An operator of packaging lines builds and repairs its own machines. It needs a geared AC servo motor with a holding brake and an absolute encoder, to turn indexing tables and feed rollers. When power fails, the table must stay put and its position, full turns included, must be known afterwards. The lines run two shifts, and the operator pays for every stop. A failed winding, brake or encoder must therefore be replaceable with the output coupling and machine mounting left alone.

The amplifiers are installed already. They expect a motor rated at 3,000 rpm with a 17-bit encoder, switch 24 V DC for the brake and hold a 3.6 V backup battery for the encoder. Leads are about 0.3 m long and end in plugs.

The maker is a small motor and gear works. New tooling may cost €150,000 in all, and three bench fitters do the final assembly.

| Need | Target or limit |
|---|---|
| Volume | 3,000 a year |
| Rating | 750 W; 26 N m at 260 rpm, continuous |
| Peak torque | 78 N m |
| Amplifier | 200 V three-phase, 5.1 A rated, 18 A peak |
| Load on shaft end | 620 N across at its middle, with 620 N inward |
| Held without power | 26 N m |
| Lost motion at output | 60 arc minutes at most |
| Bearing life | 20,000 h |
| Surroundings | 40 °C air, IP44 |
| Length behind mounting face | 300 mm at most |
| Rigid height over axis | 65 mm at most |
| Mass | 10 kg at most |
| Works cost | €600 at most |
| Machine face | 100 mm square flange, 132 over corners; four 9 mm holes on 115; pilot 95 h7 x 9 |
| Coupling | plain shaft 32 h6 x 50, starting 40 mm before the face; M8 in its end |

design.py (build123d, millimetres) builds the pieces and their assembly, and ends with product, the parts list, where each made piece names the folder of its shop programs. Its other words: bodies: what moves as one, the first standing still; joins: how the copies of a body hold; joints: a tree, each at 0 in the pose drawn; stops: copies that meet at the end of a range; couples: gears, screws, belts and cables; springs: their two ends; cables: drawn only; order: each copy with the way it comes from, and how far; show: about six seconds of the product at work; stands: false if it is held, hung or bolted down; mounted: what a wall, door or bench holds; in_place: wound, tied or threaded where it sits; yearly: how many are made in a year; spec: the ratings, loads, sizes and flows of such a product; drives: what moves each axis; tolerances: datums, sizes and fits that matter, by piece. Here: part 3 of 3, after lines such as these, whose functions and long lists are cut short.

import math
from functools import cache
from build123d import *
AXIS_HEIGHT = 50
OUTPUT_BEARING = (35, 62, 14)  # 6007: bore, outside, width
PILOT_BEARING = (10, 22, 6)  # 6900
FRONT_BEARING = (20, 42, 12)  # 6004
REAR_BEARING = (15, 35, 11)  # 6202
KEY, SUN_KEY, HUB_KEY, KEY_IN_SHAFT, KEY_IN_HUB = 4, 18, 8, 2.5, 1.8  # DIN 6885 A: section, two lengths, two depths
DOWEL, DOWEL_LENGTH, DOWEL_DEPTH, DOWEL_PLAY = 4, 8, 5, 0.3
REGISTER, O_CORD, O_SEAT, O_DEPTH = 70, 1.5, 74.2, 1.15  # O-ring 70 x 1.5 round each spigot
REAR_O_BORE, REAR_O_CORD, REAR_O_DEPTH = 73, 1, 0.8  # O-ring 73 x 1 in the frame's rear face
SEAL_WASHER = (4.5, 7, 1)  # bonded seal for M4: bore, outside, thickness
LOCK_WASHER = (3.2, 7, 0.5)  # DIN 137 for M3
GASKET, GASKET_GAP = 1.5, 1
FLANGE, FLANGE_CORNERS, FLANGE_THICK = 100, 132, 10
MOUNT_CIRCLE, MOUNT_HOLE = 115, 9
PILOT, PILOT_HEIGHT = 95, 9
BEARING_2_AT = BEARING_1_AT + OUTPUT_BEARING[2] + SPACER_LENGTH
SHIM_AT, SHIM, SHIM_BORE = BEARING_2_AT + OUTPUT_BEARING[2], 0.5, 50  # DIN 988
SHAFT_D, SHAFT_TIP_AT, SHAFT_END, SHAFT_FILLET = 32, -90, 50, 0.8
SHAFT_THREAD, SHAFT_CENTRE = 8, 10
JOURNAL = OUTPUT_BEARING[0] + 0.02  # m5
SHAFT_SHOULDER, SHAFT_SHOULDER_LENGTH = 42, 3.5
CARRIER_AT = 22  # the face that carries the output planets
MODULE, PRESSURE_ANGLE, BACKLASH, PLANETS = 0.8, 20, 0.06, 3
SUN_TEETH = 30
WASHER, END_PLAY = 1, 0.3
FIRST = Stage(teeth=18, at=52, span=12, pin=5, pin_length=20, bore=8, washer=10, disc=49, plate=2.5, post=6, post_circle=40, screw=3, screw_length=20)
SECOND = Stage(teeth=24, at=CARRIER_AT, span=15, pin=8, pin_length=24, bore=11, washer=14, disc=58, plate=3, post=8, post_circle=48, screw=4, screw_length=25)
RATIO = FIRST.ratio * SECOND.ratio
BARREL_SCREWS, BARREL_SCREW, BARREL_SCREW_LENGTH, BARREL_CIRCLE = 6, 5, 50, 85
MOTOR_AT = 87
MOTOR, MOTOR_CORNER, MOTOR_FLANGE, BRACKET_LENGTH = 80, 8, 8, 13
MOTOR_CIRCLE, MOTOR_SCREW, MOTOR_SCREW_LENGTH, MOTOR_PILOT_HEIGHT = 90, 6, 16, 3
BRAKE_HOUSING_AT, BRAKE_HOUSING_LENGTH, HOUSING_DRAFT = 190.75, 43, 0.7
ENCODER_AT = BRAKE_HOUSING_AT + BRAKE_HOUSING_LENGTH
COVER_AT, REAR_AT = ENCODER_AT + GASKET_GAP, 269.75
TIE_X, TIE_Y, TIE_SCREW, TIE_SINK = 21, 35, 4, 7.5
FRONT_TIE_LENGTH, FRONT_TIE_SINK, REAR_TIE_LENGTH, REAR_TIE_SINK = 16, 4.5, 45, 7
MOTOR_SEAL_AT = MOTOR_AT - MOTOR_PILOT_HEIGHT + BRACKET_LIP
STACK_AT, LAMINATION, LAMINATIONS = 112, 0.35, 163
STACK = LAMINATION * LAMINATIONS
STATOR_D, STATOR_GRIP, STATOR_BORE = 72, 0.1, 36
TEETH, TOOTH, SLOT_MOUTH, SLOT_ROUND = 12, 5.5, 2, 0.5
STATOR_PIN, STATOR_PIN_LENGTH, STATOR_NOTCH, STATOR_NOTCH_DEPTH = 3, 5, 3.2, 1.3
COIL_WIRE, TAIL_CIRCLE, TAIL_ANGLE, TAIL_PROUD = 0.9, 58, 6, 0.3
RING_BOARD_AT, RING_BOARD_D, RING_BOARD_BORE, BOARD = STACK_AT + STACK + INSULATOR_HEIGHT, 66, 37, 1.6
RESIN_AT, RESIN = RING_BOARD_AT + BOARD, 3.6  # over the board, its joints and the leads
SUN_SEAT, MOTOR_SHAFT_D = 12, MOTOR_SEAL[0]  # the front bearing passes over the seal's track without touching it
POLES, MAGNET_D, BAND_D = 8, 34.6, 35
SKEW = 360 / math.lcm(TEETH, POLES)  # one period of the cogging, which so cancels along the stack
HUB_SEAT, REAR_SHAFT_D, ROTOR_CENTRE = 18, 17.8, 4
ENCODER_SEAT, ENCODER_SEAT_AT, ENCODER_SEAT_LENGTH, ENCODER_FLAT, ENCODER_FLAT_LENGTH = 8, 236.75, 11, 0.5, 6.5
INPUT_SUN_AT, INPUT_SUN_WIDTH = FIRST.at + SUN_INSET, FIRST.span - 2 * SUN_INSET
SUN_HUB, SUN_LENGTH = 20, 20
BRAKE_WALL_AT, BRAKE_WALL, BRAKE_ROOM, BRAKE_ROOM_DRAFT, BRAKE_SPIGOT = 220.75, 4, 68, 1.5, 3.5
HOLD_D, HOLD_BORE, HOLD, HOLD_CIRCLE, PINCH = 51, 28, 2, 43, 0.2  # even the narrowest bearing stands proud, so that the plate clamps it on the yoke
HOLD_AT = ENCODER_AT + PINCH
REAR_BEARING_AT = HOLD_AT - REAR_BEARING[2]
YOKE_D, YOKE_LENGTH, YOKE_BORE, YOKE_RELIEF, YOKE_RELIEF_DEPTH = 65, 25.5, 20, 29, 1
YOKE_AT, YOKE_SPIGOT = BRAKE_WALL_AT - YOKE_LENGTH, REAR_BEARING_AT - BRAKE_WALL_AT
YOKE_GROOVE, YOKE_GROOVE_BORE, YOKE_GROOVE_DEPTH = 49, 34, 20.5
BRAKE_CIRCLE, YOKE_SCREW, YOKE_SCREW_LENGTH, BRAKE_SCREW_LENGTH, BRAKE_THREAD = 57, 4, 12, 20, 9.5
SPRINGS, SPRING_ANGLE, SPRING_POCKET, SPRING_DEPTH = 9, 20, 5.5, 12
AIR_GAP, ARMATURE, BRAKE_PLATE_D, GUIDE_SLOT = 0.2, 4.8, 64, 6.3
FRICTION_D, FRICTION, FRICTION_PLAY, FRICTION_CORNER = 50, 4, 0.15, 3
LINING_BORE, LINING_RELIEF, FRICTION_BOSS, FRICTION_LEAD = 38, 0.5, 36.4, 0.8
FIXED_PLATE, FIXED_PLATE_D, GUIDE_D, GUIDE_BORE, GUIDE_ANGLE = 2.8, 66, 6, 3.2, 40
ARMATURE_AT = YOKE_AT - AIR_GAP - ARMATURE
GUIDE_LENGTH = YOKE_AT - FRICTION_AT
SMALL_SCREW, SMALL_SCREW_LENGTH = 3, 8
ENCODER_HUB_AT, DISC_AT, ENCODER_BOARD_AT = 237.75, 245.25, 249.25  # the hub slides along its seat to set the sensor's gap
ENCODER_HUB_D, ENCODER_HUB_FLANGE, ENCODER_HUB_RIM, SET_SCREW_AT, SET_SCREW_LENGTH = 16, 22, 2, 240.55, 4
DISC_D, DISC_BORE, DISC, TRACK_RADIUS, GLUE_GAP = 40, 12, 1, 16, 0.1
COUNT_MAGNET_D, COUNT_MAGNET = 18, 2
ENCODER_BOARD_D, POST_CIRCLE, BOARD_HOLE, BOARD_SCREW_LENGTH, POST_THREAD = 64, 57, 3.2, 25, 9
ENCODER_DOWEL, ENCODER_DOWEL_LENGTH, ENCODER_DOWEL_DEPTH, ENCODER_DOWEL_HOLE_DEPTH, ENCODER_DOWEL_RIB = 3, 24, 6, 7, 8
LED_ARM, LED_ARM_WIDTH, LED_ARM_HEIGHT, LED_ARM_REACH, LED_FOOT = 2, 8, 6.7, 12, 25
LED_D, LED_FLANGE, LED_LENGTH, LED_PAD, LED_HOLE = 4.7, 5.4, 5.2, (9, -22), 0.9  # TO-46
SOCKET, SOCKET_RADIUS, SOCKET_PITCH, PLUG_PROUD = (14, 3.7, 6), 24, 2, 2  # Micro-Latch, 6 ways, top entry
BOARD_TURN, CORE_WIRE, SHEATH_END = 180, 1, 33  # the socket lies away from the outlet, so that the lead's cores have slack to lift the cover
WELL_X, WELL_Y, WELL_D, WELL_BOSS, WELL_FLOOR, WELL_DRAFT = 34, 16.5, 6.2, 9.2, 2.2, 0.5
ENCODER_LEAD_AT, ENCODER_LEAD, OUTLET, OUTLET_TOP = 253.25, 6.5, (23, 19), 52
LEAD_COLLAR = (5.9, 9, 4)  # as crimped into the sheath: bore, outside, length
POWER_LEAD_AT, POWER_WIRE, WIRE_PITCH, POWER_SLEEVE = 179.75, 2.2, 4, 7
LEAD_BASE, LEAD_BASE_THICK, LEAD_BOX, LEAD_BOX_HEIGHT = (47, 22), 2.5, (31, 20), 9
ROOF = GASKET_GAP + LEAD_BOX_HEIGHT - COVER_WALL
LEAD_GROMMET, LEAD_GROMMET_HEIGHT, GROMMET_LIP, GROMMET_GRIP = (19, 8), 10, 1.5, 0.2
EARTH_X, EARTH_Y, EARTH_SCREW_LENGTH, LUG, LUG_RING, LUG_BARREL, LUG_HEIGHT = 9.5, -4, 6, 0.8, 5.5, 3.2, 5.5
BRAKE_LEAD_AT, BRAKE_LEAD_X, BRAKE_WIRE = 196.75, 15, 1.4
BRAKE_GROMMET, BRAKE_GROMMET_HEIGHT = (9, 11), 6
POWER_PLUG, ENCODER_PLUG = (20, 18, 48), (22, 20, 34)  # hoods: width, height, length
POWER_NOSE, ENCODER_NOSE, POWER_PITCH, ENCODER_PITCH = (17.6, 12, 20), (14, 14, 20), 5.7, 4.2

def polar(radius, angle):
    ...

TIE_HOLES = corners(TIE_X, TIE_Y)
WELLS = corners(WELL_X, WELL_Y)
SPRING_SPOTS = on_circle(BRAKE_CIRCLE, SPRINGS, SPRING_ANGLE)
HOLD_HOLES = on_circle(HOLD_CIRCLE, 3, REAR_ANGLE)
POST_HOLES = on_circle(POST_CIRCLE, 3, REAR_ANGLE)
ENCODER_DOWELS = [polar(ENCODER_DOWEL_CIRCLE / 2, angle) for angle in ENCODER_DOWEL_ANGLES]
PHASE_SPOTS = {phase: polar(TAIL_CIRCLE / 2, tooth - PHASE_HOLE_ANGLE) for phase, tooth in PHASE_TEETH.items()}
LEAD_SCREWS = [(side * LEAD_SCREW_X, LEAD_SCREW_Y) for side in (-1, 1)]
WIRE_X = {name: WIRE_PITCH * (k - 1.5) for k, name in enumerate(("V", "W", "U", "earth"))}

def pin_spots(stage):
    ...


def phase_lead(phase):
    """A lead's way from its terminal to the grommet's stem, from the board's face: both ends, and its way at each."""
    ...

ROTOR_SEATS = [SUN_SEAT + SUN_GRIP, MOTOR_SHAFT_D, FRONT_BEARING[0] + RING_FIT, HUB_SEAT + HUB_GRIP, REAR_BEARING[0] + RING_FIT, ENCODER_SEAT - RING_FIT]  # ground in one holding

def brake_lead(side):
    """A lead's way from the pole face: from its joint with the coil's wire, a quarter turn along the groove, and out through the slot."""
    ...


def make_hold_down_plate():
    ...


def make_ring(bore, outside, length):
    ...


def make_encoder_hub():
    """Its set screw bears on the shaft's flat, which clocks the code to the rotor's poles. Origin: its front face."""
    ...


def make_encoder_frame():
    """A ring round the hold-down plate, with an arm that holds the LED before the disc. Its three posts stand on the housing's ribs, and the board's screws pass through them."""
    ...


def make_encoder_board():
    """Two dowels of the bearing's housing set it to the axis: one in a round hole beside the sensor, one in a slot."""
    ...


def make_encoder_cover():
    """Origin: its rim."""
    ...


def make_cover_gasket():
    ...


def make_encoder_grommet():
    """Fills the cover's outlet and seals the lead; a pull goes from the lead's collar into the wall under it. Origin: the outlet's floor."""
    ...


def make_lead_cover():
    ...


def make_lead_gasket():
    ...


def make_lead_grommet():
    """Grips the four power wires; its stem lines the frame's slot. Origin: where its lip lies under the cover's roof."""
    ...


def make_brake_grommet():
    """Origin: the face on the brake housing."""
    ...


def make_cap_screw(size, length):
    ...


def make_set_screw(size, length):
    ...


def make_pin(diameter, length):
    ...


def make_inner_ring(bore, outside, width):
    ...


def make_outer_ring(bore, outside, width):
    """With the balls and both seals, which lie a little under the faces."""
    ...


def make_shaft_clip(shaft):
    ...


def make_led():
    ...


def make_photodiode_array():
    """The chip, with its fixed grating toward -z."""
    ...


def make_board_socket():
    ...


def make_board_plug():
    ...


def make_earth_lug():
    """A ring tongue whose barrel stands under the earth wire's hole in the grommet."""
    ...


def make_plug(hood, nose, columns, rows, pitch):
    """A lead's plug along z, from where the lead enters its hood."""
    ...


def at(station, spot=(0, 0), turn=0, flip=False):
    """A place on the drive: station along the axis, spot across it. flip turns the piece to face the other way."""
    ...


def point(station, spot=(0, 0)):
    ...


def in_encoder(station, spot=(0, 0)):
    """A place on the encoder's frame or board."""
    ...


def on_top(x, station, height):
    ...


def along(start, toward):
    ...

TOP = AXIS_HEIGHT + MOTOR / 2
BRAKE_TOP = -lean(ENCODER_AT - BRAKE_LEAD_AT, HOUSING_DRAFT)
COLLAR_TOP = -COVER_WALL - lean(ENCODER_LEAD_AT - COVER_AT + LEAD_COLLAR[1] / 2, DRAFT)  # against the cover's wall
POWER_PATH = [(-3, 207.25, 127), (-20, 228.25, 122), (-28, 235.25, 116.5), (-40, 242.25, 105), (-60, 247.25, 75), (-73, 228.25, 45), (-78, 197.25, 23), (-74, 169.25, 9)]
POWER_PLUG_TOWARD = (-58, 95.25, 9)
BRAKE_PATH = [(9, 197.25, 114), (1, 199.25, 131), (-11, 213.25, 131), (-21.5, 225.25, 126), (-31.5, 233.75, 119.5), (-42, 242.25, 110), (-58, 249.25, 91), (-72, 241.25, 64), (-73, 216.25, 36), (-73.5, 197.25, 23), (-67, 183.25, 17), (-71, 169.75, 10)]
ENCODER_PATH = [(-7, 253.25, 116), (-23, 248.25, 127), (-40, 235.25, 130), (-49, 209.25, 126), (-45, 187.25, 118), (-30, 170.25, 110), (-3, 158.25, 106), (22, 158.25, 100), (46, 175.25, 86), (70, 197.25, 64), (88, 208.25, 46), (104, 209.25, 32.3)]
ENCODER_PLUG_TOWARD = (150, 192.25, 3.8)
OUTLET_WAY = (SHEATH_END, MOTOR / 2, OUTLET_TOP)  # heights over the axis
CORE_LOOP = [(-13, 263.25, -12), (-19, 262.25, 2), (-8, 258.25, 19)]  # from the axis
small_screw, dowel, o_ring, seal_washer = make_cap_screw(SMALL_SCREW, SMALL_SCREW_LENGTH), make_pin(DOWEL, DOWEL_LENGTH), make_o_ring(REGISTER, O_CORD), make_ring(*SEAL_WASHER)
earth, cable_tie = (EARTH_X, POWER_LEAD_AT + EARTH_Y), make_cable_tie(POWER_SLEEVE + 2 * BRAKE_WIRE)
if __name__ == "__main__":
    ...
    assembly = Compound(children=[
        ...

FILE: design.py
        *[at(ENCODER_AT - REAR_TIE_SINK + SEAL_WASHER[2], spot) * make_cap_screw(TIE_SCREW, REAR_TIE_LENGTH) for spot in TIE_HOLES],  # Rear tie screw
        at(REAR_BEARING_AT) * make_outer_ring(*REAR_BEARING),  # Rear bearing outer-1
        at(REAR_BEARING_AT) * make_inner_ring(*REAR_BEARING),  # Rear bearing inner-1
        at(HOLD_AT) * make_shaft_clip(REAR_BEARING[0]),  # Rear circlip-1
        at(HOLD_AT) * make_hold_down_plate(),  # Hold-down plate-1
        *[at(HOLD_AT + HOLD, spot) * small_screw for spot in HOLD_HOLES],  # Hold-down screw, thread lock
        in_encoder(ENCODER_AT) * make_encoder_frame(),  # Encoder frame-1
        *[at(ENCODER_AT - ENCODER_DOWEL_DEPTH, spot) * make_pin(ENCODER_DOWEL, ENCODER_DOWEL_LENGTH) for spot in ENCODER_DOWELS],  # Encoder dowel
        in_encoder(ENCODER_AT + LED_ARM_HEIGHT - 1, (0, -TRACK_RADIUS)) * make_led(),  # Encoder LED-1
        at(ENCODER_HUB_AT) * make_encoder_hub(),  # Encoder hub-1
        at(DISC_AT) * make_ring(DISC_BORE, DISC_D, DISC),  # Encoder disc-1
        at(DISC_AT + DISC) * make_ring(DISC_BORE, COUNT_MAGNET_D, COUNT_MAGNET),  # Turn-count magnet-1
        at(SET_SCREW_AT, (ENCODER_SEAT / 2 - ENCODER_FLAT + SET_SCREW_LENGTH, 0)) * Rot(0, 90, 0) * make_set_screw(SMALL_SCREW, SET_SCREW_LENGTH),  # Encoder hub screw, thread lock-1
        in_encoder(ENCODER_BOARD_AT) * make_encoder_board(),  # Encoder board-1
        in_encoder(ENCODER_BOARD_AT, (0, -TRACK_RADIUS)) * make_photodiode_array(),  # Photodiode array-1
        in_encoder(ENCODER_BOARD_AT + BOARD, (0, SOCKET_RADIUS)) * make_board_socket(),  # Board socket-1
        in_encoder(ENCODER_BOARD_AT + BOARD, (0, SOCKET_RADIUS)) * make_board_plug(),  # Board plug-1
        *[at(ENCODER_BOARD_AT + BOARD, spot) * make_cap_screw(SMALL_SCREW, BOARD_SCREW_LENGTH) for spot in POST_HOLES],  # Board screw, thread lock
        at(ENCODER_AT - (GASKET - GASKET_GAP) / 2) * make_cover_gasket(),  # Cover gasket-1
        at(COVER_AT) * make_encoder_cover(),  # Encoder cover-1
        *[at(COVER_AT + WELL_FLOOR, spot) * small_screw for spot in WELLS],  # Cover screw, thread lock
        on_top(0, ENCODER_LEAD_AT, 0) * make_encoder_grommet(),  # Encoder grommet-1
        on_top(0, ENCODER_LEAD_AT, COLLAR_TOP - LEAD_COLLAR[2]) * make_ring(*LEAD_COLLAR),  # Encoder lead collar-1
        on_top(*earth, 0) * make_earth_lug(),  # Earth lug-1
        on_top(*earth, LUG) * make_ring(*LOCK_WASHER),  # Earth washer-1
        on_top(*earth, LUG + LOCK_WASHER[2]) * make_cap_screw(SMALL_SCREW, EARTH_SCREW_LENGTH),  # Earth screw-1
        on_top(0, POWER_LEAD_AT, (GASKET_GAP - GASKET) / 2) * make_lead_gasket(),  # Lead gasket-1
        on_top(0, POWER_LEAD_AT, GASKET_GAP) * make_lead_cover(),  # Lead cover-1
        on_top(0, POWER_LEAD_AT, ROOF) * make_lead_grommet(),  # Lead grommet-1
        *[on_top(x, POWER_LEAD_AT + y, GASKET_GAP + LEAD_BASE_THICK) * small_screw for x, y in LEAD_SCREWS],  # Lead cover screw, thread lock
        on_top(BRAKE_LEAD_X, BRAKE_LEAD_AT, BRAKE_TOP) * make_brake_grommet(),  # Brake grommet-1
        along(POWER_PATH[-1], POWER_PLUG_TOWARD) * make_plug(POWER_PLUG, POWER_NOSE, 3, 2, POWER_PITCH),  # Power plug-1
        along(ENCODER_PATH[-1], ENCODER_PLUG_TOWARD) * make_plug(ENCODER_PLUG, ENCODER_NOSE, 3, 3, ENCODER_PITCH),  # Encoder plug-1
        along(POWER_PATH[-2], POWER_PATH[-1]) * Rot(0, 0, 180) * Pos(-1, 0, 0) * cable_tie,  # Cable tie-1
        along(POWER_PATH[2], POWER_PATH[3]) * Rot(0, 0, 180) * Pos(-1, -1, 0) * cable_tie,  # Cable tie-2
    ])

BLACK, STEEL, DARK, RUBBER, PLASTIC = "#1e1f22 paint", "steel", "blackened steel", "black rubber", "#222326 plastic"
LOCKED = "screw, thread lock"
AXIS, FORWARD, REARWARD, UP, DOWN = [0, 1, 0], [0, -1, 0], [0, 1, 0], [0, 0, 1], [0, 0, -1]


def made(name, material, finish, **more):
    return {name: {"folder": name.lower().replace(" ", "_").replace("-", "_"), "material": material, "finish": finish, **more}}


def bought(name, sold_as, finish=None, material=None, grams=None, **more):
    given = {"bought": sold_as, "finish": finish, "material": material, "grams": grams, **more}
    return {name: {word: value for word, value in given.items() if value is not None}}


def cap_screw(name, size, length):
    return bought(name, f"ISO4762 M{size}x{length}", DARK)


def bearing(name, sold_as, inner=None, outer=None):
    return bought(name + " inner", sold_as, STEEL, "bearing steel 100Cr6", inner) | bought(name + " outer", sold_as, STEEL, "bearing steel 100Cr6", outer)


def circlip(name, sold_as):
    return bought(name, sold_as, DARK, "spring steel", flexible=True)


def copies(name, count, first=1):
    return [f"{name}-{k}" for k in range(first, first + count)]


def put(names, way=REARWARD, travel=60):
    return {"put": [names] if isinstance(names, str) else names, "from": way, "travel": travel}


def first(name):
    return {"put": [name]}


def group(name, *steps):
    return {"group": name, "steps": list(steps)}


def stage_pieces(name, stage):
    return (made(f"{name} planet", "case-hardening steel 16MnCr5", STEEL)
            | made(f"{name} carrier plate", "structural steel S355", STEEL)
            | bought(f"{name} planet pin", f"hardened dowel pin ISO 8734 {stage.pin} x {stage.pin_length}, 60 HRC, ground", STEEL, "bearing steel 100Cr6")
            | bought(f"{name} needle bearing", f"needle roller bearing cage K{stage.pin}x{stage.bore}x{round(stage.width)}", STEEL, "bearing steel 100Cr6")
            | bought(f"{name} thrust washer", f"hardened shim washer DIN 988 {stage.pin} x {stage.washer} x {WASHER}", STEEL, "spring steel")
            | bought(f"{name} carrier spacer", f"steel spacer sleeve for M{stage.screw}, {stage.post} x {stage.span}", STEEL, "free-cutting steel 11SMnPb30")
            | cap_screw(f"{name} carrier {LOCKED}", stage.screw, stage.screw_length))


def stage_copies(name):
    """What turns with a carrier."""
    return [f"{name} carrier plate-1", *copies(f"{name} thrust washer", 2 * PLANETS), *(copy for piece in ("planet pin", "needle bearing", "carrier spacer", f"carrier {LOCKED}") for copy in copies(f"{name} {piece}", PLANETS))]


def stage_joins(name, carrier):
    return [[pin, holder, "press"] for pin in copies(f"{name} planet pin", PLANETS) for holder in (carrier, f"{name} carrier plate-1")]


def stage_steps(name):
    return [put(copies(f"{name} planet pin", PLANETS)), put(copies(f"{name} thrust washer", PLANETS)), put(copies(f"{name} needle bearing", PLANETS)), put(copies(f"{name} planet", PLANETS)),
            put(copies(f"{name} thrust washer", PLANETS, PLANETS + 1)), put(copies(f"{name} carrier spacer", PLANETS)), put(f"{name} carrier plate-1"), put(copies(f"{name} carrier {LOCKED}", PLANETS))]


def fit(diameter, z, size, position=None, ra=1.6):
    return {"at": [diameter / 2, 0, z], "size": size, "ra": ra, **({"position": position} if position else {})}


def level(spot, z, within):
    return {"at": [*spot, z], "place": within}


def drawing(face, register, *features):
    return {"general": "ISO 2768-mK", "datums": [list(face), list(register)], "features": list(features)}


def thickness(spot, register, size, within):
    """The drawing of a flat piece whose thickness is held close."""
    return drawing((*spot, 0), (register / 2, 0, size / 2), level(spot, size, within))

def cable(diameter, finish, points, start, end, upright=()):
    """start, end: its way at the ends. upright: the points that it passes straight up."""
    through = [["frame", list(spot), *[UP] * (spot in upright)] for spot in points]
    through[0].append(list(start))
    through[-1].append(list(end))
    return {"d": diameter, "finish": finish, "through": through}


def heading(start, toward):
    return list((Vector(toward) - Vector(start)).normalized())


def in_sleeve(path, plug, place):
    """The way of one of the wires that lie side by side in a sleeve, at its place in the section."""
    return [list((along(spot, toward) * Pos(*place, 0)).position) for spot, toward in zip(path, [*path[1:], plug])]


def power_wire(name, colour, k, inside, start):
    x = WIRE_X[name]
    outside = [(x, POWER_LEAD_AT, TOP + ROOF), (x, POWER_LEAD_AT, TOP + ROOF + LEAD_GROMMET_HEIGHT), (1 + 0.6 * x, 183.25, 118), (2 + 0.4 * x, 192.25, 124)]
    sleeved = in_sleeve(POWER_PATH, POWER_PLUG_TOWARD, polar(0.72 * POWER_WIRE, 45 + 90 * k))
    return cable(POWER_WIRE, colour, [*inside, *outside, *sleeved], start, heading(POWER_PATH[-1], POWER_PLUG_TOWARD), [*inside[1:], *outside[:2]])


def phase_wire(phase, colour, k):
    points, ways = phase_lead(phase)
    return power_wire(phase, colour, k, [list((at(RESIN_AT) * Pos(spot)).position) for spot in points], [-ways[0].X, 0, ways[0].Y])


def brake_wire(side):
    points, ways = brake_lead(side)
    inside = [*(list((at(YOKE_AT) * Pos(spot)).position) for spot in points), (-points[-1].X, BRAKE_LEAD_AT, TOP + BRAKE_GROMMET_HEIGHT)]
    return cable(BRAKE_WIRE, RUBBER, [*inside, *[(u, v, w + side * BRAKE_WIRE / 2) for u, v, w in BRAKE_PATH]], [-ways[0].X, 0, ways[0].Y], heading(POWER_PATH[-1], POWER_PLUG_TOWARD))


def led_wire(side, colour):
    low = ENCODER_AT + LED_ARM_HEIGHT - 1.4
    places = [(low, 1.2, -TRACK_RADIUS), (low, 6, -TRACK_RADIUS - 2), (DISC_AT, *LED_PAD), (ENCODER_BOARD_AT, *LED_PAD)]
    spots = [list(in_encoder(station, (side * x, y)).position) for station, x, y in places]
    return cable(0.8, colour, spots, side * in_encoder(low).x_axis.direction, REARWARD)


def encoder_sheath():
    """It ends behind its collar, inside the cover; the cores run on."""
    outlet = [point(ENCODER_LEAD_AT, (0, height)) for height in OUTLET_WAY]
    return cable(ENCODER_LEAD, RUBBER, [*outlet, *ENCODER_PATH], UP, heading(ENCODER_PATH[-1], ENCODER_PLUG_TOWARD), outlet[1:])


def encoder_core(k, colour):
    """One of the six cores: from its way of the board's plug, in a loop behind the board, and through the sheath."""
    x, y = polar(1.5 * CORE_WIRE, 60 * k)
    plug = in_encoder(ENCODER_BOARD_AT + BOARD + SOCKET[2] + PLUG_PROUD, ((k - 2.5) * SOCKET_PITCH, SOCKET_RADIUS)).position
    loop = [(u + x, station + y, AXIS_HEIGHT + w + x) for u, station, w in CORE_LOOP]
    outlet = [(x, ENCODER_LEAD_AT + y, AXIS_HEIGHT + height) for height in OUTLET_WAY]
    sheathed = in_sleeve(ENCODER_PATH, ENCODER_PLUG_TOWARD, (-y, x))
    return cable(CORE_WIRE, colour, [list(plug), list(plug + Vector(-2, 5, 4)), *loop, *outlet, *sheathed], REARWARD, heading(ENCODER_PATH[-1], ENCODER_PLUG_TOWARD), outlet)


laminations, coils, liners, insulators = copies("Stator lamination", LAMINATIONS), copies("Stator coil", TEETH), copies("Slot liner", 2 * TEETH), copies("Insulator", 2 * TEETH)
terminals, encoder_dowels = copies("Phase terminal", len(PHASE_SPOTS)), copies("Encoder dowel", len(ENCODER_DOWELS))
stages = [("First", FIRST, "first carrier", "Input sun gear-1", "First ring gear-1"), ("Output", SECOND, "output", "First carrier-1", "Gear barrel-1")]
RATED_TORQUE, PEAK_TORQUE, RATED_RPM, GEAR_EFFICIENCY, PEAK_AMPS = 2.4, 7.2, 3000, 0.94, 18

product = {
    "name": "Geared AC servo motor, 750 W, 1:11.52, with brake and absolute encoder",
    "yearly": 3000,
    "pieces": (
        made("Front housing", "cast iron", BLACK)
        | made("Output shaft", "alloy steel 42CrMo4", "polished steel")
        | made("Bearing spacer", "mild steel S235", STEEL)
        | made("Outer spacer", "mild steel S235", STEEL)
        | made("Seal sleeve", "bearing steel 100Cr6", STEEL)
        | made("Gear barrel", "alloy steel 42CrMo4", BLACK)
        | made("First carrier", "case-hardening steel 16MnCr5", STEEL)
        | made("Thrust pad", "phosphor bronze", "bronze")
        | made("First ring gear", "alloy steel 42CrMo4", STEEL)
        | made("Input sun gear", "case-hardening steel 16MnCr5", STEEL)
        | made("Adapter", "cast iron", BLACK)
        | stage_pieces("First", FIRST) | stage_pieces("Output", SECOND)
        | made("Front bracket", "aluminium A356", "aluminium")
        | made("Motor frame", "aluminium 6063-T6", "#2b2b2f paint")
        | made("Stator lamination", "electrical steel M270-35A", STEEL)
        | made("Insulator", "PBT-GF30 V0", "#e8e2d0 plastic")
        | made("Connection board", "FR4", "green")
        | made("Rotor shaft", "steel C45", STEEL)
        | made("Brake housing", "aluminium A356", "#2b2b2f paint")
        | made("Brake yoke", "mild steel S235", "zinc steel")
        | made("Brake armature", "mild steel S235", "zinc steel")
        | made("Brake plate", "mild steel S235", "zinc steel")
        | made("Friction disc", "bakelite", "#5a4632 plastic")  # an asbestos-free holding-brake lining on phenolic resin, static friction 0.35 at least, new and hot
        | made("Brake hub", "steel C45", STEEL)
        | made("Brake spacer", "stainless steel 303", "stainless steel")
        | made("Brake spring", "spring steel", STEEL)
        | made("Hold-down plate", "steel DC01", "zinc steel")
        | made("Encoder hub", "aluminium 6061-T6", "aluminium")
        | made("Encoder frame", "PPS-GF40", PLASTIC)
        | made("Encoder board", "FR4", "green")
        | made("Encoder cover", "PBT-GF30 V0", "#2b2b2f plastic")
        | made("Cover gasket", "foam", RUBBER)  # both gaskets are closed-cell EPDM sponge for 130 C
        | made("Encoder grommet", "rubber NBR", RUBBER)
        | made("Lead cover", "PBT-GF30 V0", PLASTIC)
        | made("Lead gasket", "foam", RUBBER)
        | made("Lead grommet", "rubber FKM", RUBBER)
        | made("Brake grommet", "rubber FKM", RUBBER)
        | bearing("Output bearing", "ball bearing 6007-2RS, 35 x 62 x 14, clearance C3", 50, 105)  # the m5 journal takes up part of the clearance
        | bearing("Front bearing", "ball bearing 6004-2Z, 20 x 42 x 12, polyurea grease for 150 C", 22, 47)
        | bearing("Rear bearing", "ball bearing 6202-2RZ, 15 x 35 x 11, FKM gap seals, polyurea grease for 150 C", 14, 31)  # its two seals don't rub; they keep the brake's dust and its own grease from the encoder
        | bearing("Pilot bearing", "BEARING 6900")
        | bought("Bearing shim", "shim washer DIN 988 50 x 62 x 0.5", STEEL, "spring steel")
        | circlip("Housing circlip", "circlip DIN 472 62 x 2") | circlip("Output circlip", "circlip DIN 471 35 x 1.5") | circlip("Sun circlip", "circlip DIN 471 12 x 1")
        | circlip("Rear circlip", "circlip DIN 471 15 x 1")
        | bought("Output seal", "radial shaft lip seal 45 x 62 x 7, NBR", RUBBER, "rubber NBR", 18)
        | bought("Motor seal", "radial shaft lip seal 19 x 30 x 5, FKM", RUBBER, "rubber FKM", 4)
        | bought("O-ring", f"ORING {REGISTER}x{O_CORD}", RUBBER, "rubber FKM") | bought("Rear O-ring", f"ORING {REAR_O_BORE}x{REAR_O_CORD}", RUBBER, "rubber FKM")
        | bought("Sealing washer", "bonded sealing washer 4.5 x 7 x 1, steel with an FKM lip", "zinc steel", "steel DC01")
        | bought("Earth washer", f"DIN137 M{SMALL_SCREW}")
        | bought("Dowel", f"ISO2338 {DOWEL}x{DOWEL_LENGTH}") | bought("Stator pin", f"ISO2338 {STATOR_PIN}x{STATOR_PIN_LENGTH}") | bought("Encoder dowel", f"ISO2338 {ENCODER_DOWEL}x{ENCODER_DOWEL_LENGTH}")
        | bought("Sun key", f"parallel key DIN 6885 A {KEY} x {KEY} x {SUN_KEY}", STEEL, "steel C45") | bought("Hub key", f"parallel key DIN 6885 A {KEY} x {KEY} x {HUB_KEY}", STEEL, "steel C45")
        | bought("Wave washer", "wave spring washer for bearing 6004, 100 N at 1.5 mm, 3 mm free", DARK, "spring steel", flexible=True)
        | bought("Slot liner", "aramid slot paper 0.25 mm", "#efe6c8 plastic", "paper", 0.4, flexible=True)
        | bought("Stator coil", f"enamelled copper wire {COIL_WIRE} mm, class F, 36 turns: a winding of the 200 V 750 W motor", "copper", "copper", 30)
        | bought("Phase terminal", "right-angle board-in crimp terminal for 0.75 mm2 wire", "tin", "copper", 0.2)
        | bought("Stator resin", "heat-conducting epoxy potting resin, class F", "#3a3a3c plastic", "epoxy", 60) | bought("Brake resin", "epoxy potting resin, class F", "#3a3a3c plastic", "epoxy", 5)
        | bought("Rotor magnet", f"radially oriented NdFeB ring magnet N42SH, {MAGNET_D} x 29.1 x {STACK:g}, magnetised with {POLES} poles skewed by {SKEW:g} degrees", "nickel", "neodymium", 118)
        | bought("Rotor band", "glass-fibre banding tape 0.2 mm", "#c9c27a plastic", "glass fibre", 2)
        | bought("Brake coil", "self-bonding enamelled copper wire 0.265 mm, 1400 turns, 57 ohm, wrapped in polyester tape: coil of the 2.4 N m brake, 24 V 10 W", "copper", "copper", 91)
        | bought("Encoder disc", "glass code disc for a 17-bit absolute encoder, 40 x 12 x 1", "clear", "glass", 3)
        | bought("Turn-count magnet", "two-pole NdFeB ring magnet N35SH, 18 x 12 x 2, magnetised across its diameter", "nickel", "neodymium", 2.1)  # its field at the latches outweighs the brake coil's stray field from the shaft
        | bought("Encoder LED", "encoder LED with collimating lens, TO-46, 850 nm, 1.5 V 0.015 W", "clear", "epoxy", 0.3)
        | bought("Photodiode array", "17-bit optical encoder sensor chip with its grating, 5 V", "black plastic", "epoxy", 0.3)
        | bought("Board socket", "connector Molex Micro-Latch 53253, 6 ways, top entry, 105 C", "white plastic", "PA6", 0.5)
        | bought("Board plug", "keyed plug Molex Micro-Latch 51065, 6 ways, 105 C", "white plastic", "PA6", 0.3)
        | bought("Earth lug", "crimp ring terminal M3 for the earth wire", "tin", "copper", 0.6)
        | bought("Power plug", "keyed 6-way plug with hood, 5.7 mm pitch, 600 V 23 A", "#e4e6dc plastic", "PA6", 22)
        | bought("Encoder plug", "keyed 9-way plug with cable clamp, 4.2 mm pitch", "#d0d3cf plastic", "PA6", 18)
        | bought("Cable tie", "cable tie 2.5 mm", "black plastic", "PA6", 0.3, flexible=True) | bought("Encoder lead collar", "strain-relief crimp ring for a 6.5 mm cable", "brass", "brass C260", 1.2)
        | bought("Warning sign", "hot-surface warning sign ISO 7010 W017, aluminium 0.5 mm, self-adhesive, for 150 C", "#f2b41c paint", "aluminium 6061-T6", 0.6)
        | bought(f"Brake {LOCKED}", f"ISO10642 M{SMALL_SCREW}x{BRAKE_SCREW_LENGTH}", DARK) | bought(f"Encoder hub {LOCKED}", f"ISO4026 M{SMALL_SCREW}x{SET_SCREW_LENGTH}", DARK)
        | cap_screw("Barrel screw", BARREL_SCREW, BARREL_SCREW_LENGTH) | cap_screw("Motor screw", MOTOR_SCREW, MOTOR_SCREW_LENGTH)
        | cap_screw("Front tie screw", TIE_SCREW, FRONT_TIE_LENGTH) | cap_screw("Rear tie screw", TIE_SCREW, REAR_TIE_LENGTH)
        | cap_screw(f"Yoke {LOCKED}", YOKE_SCREW, YOKE_SCREW_LENGTH) | cap_screw(f"Board {LOCKED}", SMALL_SCREW, BOARD_SCREW_LENGTH) | cap_screw("Earth screw", SMALL_SCREW, EARTH_SCREW_LENGTH)
        | {name: piece for use in ("Hold-down", "Cover", "Lead cover") for name, piece in cap_screw(f"{use} {LOCKED}", SMALL_SCREW, SMALL_SCREW_LENGTH).items()}
    ),
    # The reducer is packed with 40 g of grease, which is not drawn
    "bodies": {
        "frame": ["Front housing-1"],
        "output": ["Output shaft-1", *copies("Output bearing inner", 2), "Bearing spacer-1", "Seal sleeve-1", "Output circlip-1", "Pilot bearing outer-1", *stage_copies("Output")],
        "first carrier": ["First carrier-1", "Thrust pad-1", "Pilot bearing inner-1", *stage_copies("First")],
        **{f"{name.lower()} planet {k}": [f"{name} planet-{k}"] for name, *_ in stages for k in range(1, PLANETS + 1)},
        "rotor": ["Rotor shaft-1", "Rotor magnet-1", "Rotor band-1", "Sun key-1", "Hub key-1", "Input sun gear-1", "Sun circlip-1", "Brake hub-1", "Friction disc-1", "Front bearing inner-1",
                  "Rear bearing inner-1", "Rear circlip-1", "Encoder hub-1", "Encoder disc-1", "Turn-count magnet-1", f"Encoder hub {LOCKED}-1"],
        "armature": ["Brake armature-1"],
    },
    "joins": [
        *[[ring, "Output shaft-1", "press"] for ring in (*copies("Output bearing inner", 2), "Seal sleeve-1")],
        ["Pilot bearing outer-1", "Output shaft-1", "press"],
        ["Output seal-1", "Front housing-1", "press"], ["Housing circlip-1", "Front housing-1", "snap"], ["Output circlip-1", "Output shaft-1", "snap"],
        *stage_joins("Output", "Output shaft-1"), *stage_joins("First", "First carrier-1"), ["Thrust pad-1", "First carrier-1", "press"],
        ["Dowel-1", "Front housing-1", "press"], ["Dowel-2", "Adapter-1", "press"], ["Dowel-3", "Adapter-1", "press"], ["First ring gear-1", "Adapter-1", "press"],
        ["Motor seal-1", "Front bracket-1", "press"], ["Warning sign-1", "Motor frame-1", "glue"],
        # The sheets are bonded by their coating; the frame is shrunk on hot, and holds the core's joints shut
        *[[sheet, below, "glue"] for below, sheet in zip(laminations, laminations[1:])], *[[sheet, "Motor frame-1", "press"] for sheet in laminations], ["Stator pin-1", "Motor frame-1", "press"],
        # Pegs and the wire's pull hold insulators and liners until the resin bonds them, the coils and the board
        *[[end, laminations[0 if k < TEETH else -1], "glue"] for k, end in enumerate(insulators)],
        *[[piece, coil, "glue"] for pieces in (liners, insulators) for piece, coil in zip(pieces, 2 * coils)],
        *[[piece, "Connection board-1", "solder"] for piece in (*coils, *terminals)], *[["Stator resin-1", piece, "glue"] for piece in ("Connection board-1", "Motor frame-1")],
        *[["Rotor magnet-1", holder, "glue"] for holder in ("Rotor shaft-1", "Rotor band-1")],
        *[[hub, "Rotor shaft-1", "press"] for hub in ("Front bearing inner-1", "Rear bearing inner-1", "Input sun gear-1", "Brake hub-1")],
        *[[clip, "Rotor shaft-1", "snap"] for clip in ("Sun circlip-1", "Rear circlip-1")],
        ["Brake coil-1", "Brake yoke-1", "glue"], ["Brake resin-1", "Brake yoke-1", "glue"], *[[pin, "Brake housing-1", "press"] for pin in encoder_dowels],
        ["Encoder disc-1", "Encoder hub-1", "glue"], ["Turn-count magnet-1", "Encoder hub-1", "glue"], ["Encoder LED-1", "Encoder frame-1", "glue"],
        ["Photodiode array-1", "Encoder board-1", "solder"], ["Board socket-1", "Encoder board-1", "solder"],
        ["Board plug-1", "Board socket-1", "press"],  # it holds by its friction latch and comes out by hand
        ["Encoder grommet-1", "Encoder cover-1", "press"], ["Lead grommet-1", "Lead cover-1", "press"], ["Brake grommet-1", "Brake housing-1", "press"],
    ],
    "joints": [
        {"name": "output", "type": "hinge", "on": "frame", "moves": "output", "at": point(BEARING_2_AT), "axis": AXIS},
        {"name": "first carrier", "type": "hinge", "on": "output", "moves": "first carrier", "at": point(CARRIER_AT - PILOT_BEARING[2] / 2), "axis": AXIS},
        *[{"name": f"{name.lower()} planet {k}", "type": "hinge", "on": carrier, "moves": f"{name.lower()} planet {k}", "at": point(stage.at + stage.span / 2, spot), "axis": AXIS}
          for name, stage, carrier, *_ in stages for k, spot in enumerate(pin_spots(stage), 1)],
        {"name": "rotor", "type": "hinge", "on": "frame", "moves": "rotor", "at": point(STACK_AT + STACK / 2), "axis": AXIS},
        {"name": "brake", "type": "slide", "on": "frame", "moves": "armature", "at": point(ARMATURE_AT), "axis": AXIS, "range": [0, AIR_GAP]},
    ],
    "stops": [{"joint": "brake", "at": 0, "between": ["Brake armature-1", "Friction disc-1"]}, {"joint": "brake", "at": AIR_GAP, "between": ["Brake armature-1", "Brake yoke-1"]}],
    "couples": [
        *[{"follows": f"output planet {k}", "drive": "output", "ratio": -SECOND.ring_teeth / SECOND.teeth, "between": [f"Output planet-{k}", "Gear barrel-1"]} for k in range(1, PLANETS + 1)],
        {"follows": "first carrier", "drive": "output planet 1", "ratio": -SECOND.teeth / SUN_TEETH, "between": ["First carrier-1", "Output planet-1"]},
        *[{"follows": f"first planet {k}", "drive": "output", "ratio": -SECOND.ratio * FIRST.ring_teeth / FIRST.teeth, "between": [f"First planet-{k}", "First ring gear-1"]} for k in range(1, PLANETS + 1)],
        {"follows": "rotor", "drive": "output", "ratio": RATIO, "between": ["Input sun gear-1", "First planet-1"]},
    ],
    "springs": [{"copy": f"Brake spring-{k}", "from": ["frame", point(YOKE_AT + SPRING_DEPTH, spot)], "to": ["armature", point(YOKE_AT - AIR_GAP, spot)]} for k, spot in enumerate(SPRING_SPOTS, 1)],
    "drives": [{"joint": "output", "by": ["Stator coil-1", "Rotor magnet-1"], "rated": round(RATED_TORQUE * RATIO * GEAR_EFFICIENCY), "peak": round(PEAK_TORQUE * RATIO * GEAR_EFFICIENCY), "speed": round(RATED_RPM * 6 / RATIO), "brake": True}],
    # Rails, all from the amplifier's cabinet, which is left out:
    #   200 V three-phase, 5.1 A rated and 18 A peak, from the amplifier's bridge, behind its fuses, its main contactor and its overload cut-out: power plug (23 A), wires U (red), V (white) and W (black)
    #   of 0.75 mm2, terminals, connection board (laid out for 18 A), twelve coils in star.
    #   Stop button: its first contact opens the main contactor and the amplifier's stop input, which blocks the bridge and shorts the phases through its dynamic brake; its second opens the brake's 24 V.
    #   Earth: power plug, green wire, lug, lock washer and screw on a bare spot of the motor frame. The wire is shorter than the phases, which the resin anchors.
    #   24 V DC, 0.42 A, through the amplifier's brake relay and the stop button, with a varistor across it: power plug, two thin black wires, brake coil. Without it the brake is applied.
    #   5 V DC, 0.1 A, and the 3.6 V battery, which the amplifier watches: encoder plug, encoder lead with the RS-485 pair and the shield, its six cores, board plug, encoder board; from there two wires to the LED.
    #   The controller on that board reports its temperature, and the amplifier trips at 100 C.
    "cables": [
        phase_wire("V", "white plastic", 0), phase_wire("W", RUBBER, 1), phase_wire("U", "red plastic", 2),
        power_wire("earth", "#6f9a3c plastic", 3, [(WIRE_X["earth"], POWER_LEAD_AT, TOP + LUG_HEIGHT)], UP),
        cable(POWER_SLEEVE, RUBBER, POWER_PATH, heading((2, 192.25, 126), POWER_PATH[0]), heading(POWER_PATH[-1], POWER_PLUG_TOWARD)),
        brake_wire(-1), brake_wire(1),
        encoder_sheath(), *[encoder_core(k, f"{colour} plastic") for k, colour in enumerate(("blue", "yellow", "green", "orange", "black", "red"))],
        led_wire(-1, "red plastic"), led_wire(1, RUBBER),
    ],
    "order": [
        first("Front housing-1"),
        put(["Output bearing outer-1", "Output bearing inner-1"]), put(["Bearing spacer-1", "Outer spacer-1"]), put(["Output bearing outer-2", "Output bearing inner-2"]), put("Bearing shim-1"), put("Housing circlip-1"),
        group("output carrier", first("Output shaft-1"), put(["Pilot bearing outer-1", "Pilot bearing inner-1"]), *stage_steps("Output")),
        put("@output carrier", travel=130), put("Seal sleeve-1", FORWARD, 80), put("Output circlip-1", FORWARD, 80), put("Output seal-1", FORWARD, 80),
        put("Dowel-1"), put("O-ring-1"), put("Gear barrel-1"),
        group("first carrier", first("First carrier-1"), put("Thrust pad-1"), *stage_steps("First")), put("@first carrier"),
        group("adapter", first("Adapter-1"), put("Dowel-3", DOWN, 20), put("First ring gear-1", FORWARD), put("Dowel-2", FORWARD), put("O-ring-2", FORWARD)),
        put("@adapter"), put(copies("Barrel screw", BARREL_SCREWS), travel=100),
        # The stack is opened into a straight strip, where a flyer winds each tooth with its neighbours out of the way. The liners are folded shut, the strip is rolled round a mandrel, and its seam is tacked.
        group("core", first(laminations[0]), *[put(sheet, travel=10) for sheet in laminations[1:]], put(insulators[:TEETH], FORWARD), put(insulators[TEETH:]), put(liners[:TEETH]), put(liners[TEETH:]),
              {"put": coils, "in_place": "wound"}, put("Connection board-1")),
        group("lead cover", first("Lead cover-1"), put("Lead grommet-1", DOWN, 30)),
        # The resin is poured round a mandrel, with the leads in their grommet; the stator is then tried at 1500 V.
        group("stator", first("Motor frame-1"), put("Stator pin-1", DOWN, 20), put("@core", travel=100), put(terminals), put("Earth lug-1", UP, 20), put("Earth washer-1", UP, 20), put("Earth screw-1", UP, 20),
              put("Lead gasket-1", UP, 20), put("@lead cover", UP, 30), put(copies(f"Lead cover {LOCKED}", 2), UP, 30), {"put": ["Stator resin-1"], "in_place": "poured"}, put("Rear O-ring-1")),
        # The rotor is balanced to G2.5 with putty at both ends of the magnet, and then magnetised from its keyway.
        group("rotor", first("Rotor shaft-1"), put("Rotor magnet-1", travel=140), {"put": ["Rotor band-1"], "in_place": "wound"}, put("Hub key-1", [-1, 0, 0], 20), put("Brake hub-1", travel=80)),
        # The screws take 3 mm of thread over the free springs, and draw the brake shut with its disc on a centring mandrel. Its gap is gauged, and it is tried for 3.6 N m and for release at 18 V.
        group("brake", first("Brake yoke-1"), put("Brake coil-1", FORWARD), {"put": ["Brake resin-1"], "in_place": "poured"}, put(copies("Brake spring", SPRINGS), FORWARD), put("Brake armature-1", FORWARD),
              put(copies("Brake spacer", 3), FORWARD), put("Friction disc-1", FORWARD), put("Brake plate-1", FORWARD), put(copies(f"Brake {LOCKED}", 3), FORWARD)),
        group("front bracket", first("Front bracket-1"), put("Motor seal-1"), put("Wave washer-1"), put("O-ring-4")),
        group("encoder frame", first("Encoder frame-1"), put("Encoder LED-1", FORWARD, 20)),
        # On a spindle under a microscope, the disc's track is centred on the hub's bore within 0.005 mm and its zero turned to the set screw, before the glue is cured.
        group("code disc", first("Encoder hub-1"), put("Encoder disc-1"), put("Turn-count magnet-1")),
        group("encoder board", first("Encoder board-1"), put("Photodiode array-1", FORWARD, 20), put("Board socket-1", travel=20)),
        group("encoder cover", first("Encoder cover-1"), put("Encoder grommet-1", UP, 30), put("Encoder lead collar-1", DOWN, 20)),
        group("motor", first("Brake housing-1"), put(encoder_dowels), put("@brake", FORWARD), put(copies(f"Yoke {LOCKED}", 3)), put("Brake grommet-1", UP, 20),
              # With 24 V on the coil the disc is free. The rotor is turned, in open view, until its hub drops in; the current stays on until the bearing is clamped.
              put("@rotor", FORWARD, 80), put(["Rear bearing outer-1", "Rear bearing inner-1"]), put("Rear circlip-1"), put("Hold-down plate-1"), put(copies(f"Hold-down {LOCKED}", 3)),
              # A jig keeps the magnet off the teeth; bearing and sun are pressed on against the shaft's rear end.
              put("@stator", FORWARD, 160), put(copies("Sealing washer", 4)), put(copies("Rear tie screw", 4)), put(["Front bearing outer-1", "Front bearing inner-1"], FORWARD, 80),
              put("@front bracket", FORWARD, 80), put(copies("Front tie screw", 4), FORWARD), put("Sun key-1", [-1, 0, 0], 20), put("Input sun gear-1", FORWARD), put("Sun circlip-1", FORWARD),
              # The disc is slid against a 0.4 mm foil under the sensor, and its set screw tightened. Direct current then pulls the rotor to phase U; that angle, and the error of a run
              # against a master encoder, are stored in the board's controller.
              put("@encoder frame"), put("@code disc"), put("@encoder board"), put(copies(f"Board {LOCKED}", 3)), put(f"Encoder hub {LOCKED}-1", [-1, 0, 0], 40),
              put("Board plug-1", travel=20), put("Cover gasket-1"), put("@encoder cover"), put(copies(f"Cover {LOCKED}", 4)), put("Warning sign-1", [1, 0, 0], 20), put("O-ring-3", FORWARD)),
        put("@motor", travel=80), put(copies("Motor screw", 4), travel=200),
        # The plugs are crimped onto the leads, which were threaded through their grommets before the covers went on
        put("Power plug-1", UP, 40), put("Encoder plug-1", UP, 40), {"put": copies("Cable tie", 2), "in_place": "tied"},
    ],
    "show": [
        {"move": {"brake": AIR_GAP}, "seconds": 0.4},
        {"move": {"output": 360}, "seconds": 2.6},
        {"move": {"output": 180}, "seconds": 1.4},
        {"move": {"output": 270}, "seconds": 1.2},
        {"move": {"brake": 0}, "seconds": 0.4},
    ],
    "tolerances": {
        "Front housing": drawing((FLANGE / 2 - 2, FLANGE / 5, 0), (PILOT / 2, 0, -PILOT_HEIGHT / 2), fit(PILOT, -PILOT_HEIGHT / 2, "h7"), fit(OUTPUT_BEARING[1], BEARING_2_AT, "H7", 0.04)),
        "Output shaft": drawing((SHAFT_SHOULDER / 2 - 1, 0, SHIM_AT), (JOURNAL / 2, 0, BEARING_2_AT), fit(SHAFT_D, SHAFT_TIP_AT + SHAFT_END / 2, "h6", 0.02, 0.8)),
        "Front bracket": drawing((MOTOR / 2 - 2, 0, 0), (REGISTER / 2, 0, -MOTOR_PILOT_HEIGHT / 2), fit(FRONT_BEARING[1], BRACKET_LENGTH, "H7", 0.04)),
        "Brake housing": drawing((MOTOR / 2 - 2, 0, 0), (STATOR_D / 2, 0, -BRAKE_SPIGOT / 2), fit(REAR_BEARING[1], BRAKE_HOUSING_LENGTH - REAR_BEARING[2] / 2, [-0.006, 0.01], 0.04),  # J6
                                 level((0, YOKE_GROOVE / 2), BRAKE_WALL_AT - BRAKE_HOUSING_AT, 0.02), level((MOTOR / 2 - 2, 0), BRAKE_HOUSING_LENGTH, 0.02),
                                 *[{"at": [*spot, BRAKE_HOUSING_LENGTH - ENCODER_DOWEL_DEPTH / 2], "position": 0.05} for spot in ENCODER_DOWELS]),
        "Brake yoke": drawing((0, YOKE_GROOVE / 2, YOKE_LENGTH), (REAR_BEARING[1] / 2, 0, YOKE_LENGTH + YOKE_SPIGOT / 2), level((YOKE_RELIEF / 2 + 1, 0), YOKE_LENGTH + YOKE_SPIGOT, 0.02)),
        # These three hold the brake's air gap to 0.2 +- 0.04
        "Brake spacer": thickness(((GUIDE_D + GUIDE_BORE) / 4, 0), GUIDE_D, GUIDE_LENGTH, 0.01),
        "Brake armature": thickness((LINING_BORE / 2 + 3, 0), YOKE_BORE, ARMATURE, 0.01),
        "Friction disc": thickness((LINING_BORE / 2 + 3, 0), FRICTION_D, FRICTION, 0.02),
        "Rotor shaft": drawing((REAR_SHAFT_D / 2 - 0.8, 0, REAR_BEARING_AT - MOTOR_AT), (REAR_BEARING[0] / 2, 0, HOLD_AT - MOTOR_AT - 2), fit(-ROTOR_SEATS[0], INPUT_SUN_AT + SUN_LENGTH / 2 - MOTOR_AT, "js5", ra=0.8),
                               fit(MOTOR_SHAFT_D, MOTOR_SEAL_AT - MOTOR_AT, "h8", ra=0.4), fit(-ROTOR_SEATS[-1], DISC_AT - MOTOR_AT, "js5", 0.015, 0.8)),
        "Input sun gear": drawing((-SUN_SEAT / 2 - 1.5, 0, SUN_LENGTH), (-SUN_SEAT / 2, 0, SUN_LENGTH / 2), fit(-SUN_SEAT, SUN_LENGTH / 2, "JS5", ra=0.8)),
    },
    "stands": False,
    "mounted": ["Front housing-1"],
    "spec": {
        "grams": 8400,
        "volts": 200, "watts": 750, "ip": 44, "rpm": RATED_RPM,
        "mates": [["Front housing-1", f"PCD {MOUNT_CIRCLE}"], ["Output shaft-1", f"M{SHAFT_THREAD}"]],
        "loads": [{"on": "Output shaft-1", "newtons": 620, "way": DOWN, "at": point(SHAFT_TIP_AT + SHAFT_END / 2)}, {"on": "Output shaft-1", "newtons": 620, "way": REARWARD, "at": point(SHAFT_TIP_AT)},
                  {"joint": "output", "newton_metres": round(PEAK_TORQUE * RATIO * GEAR_EFFICIENCY)}],
    },
}
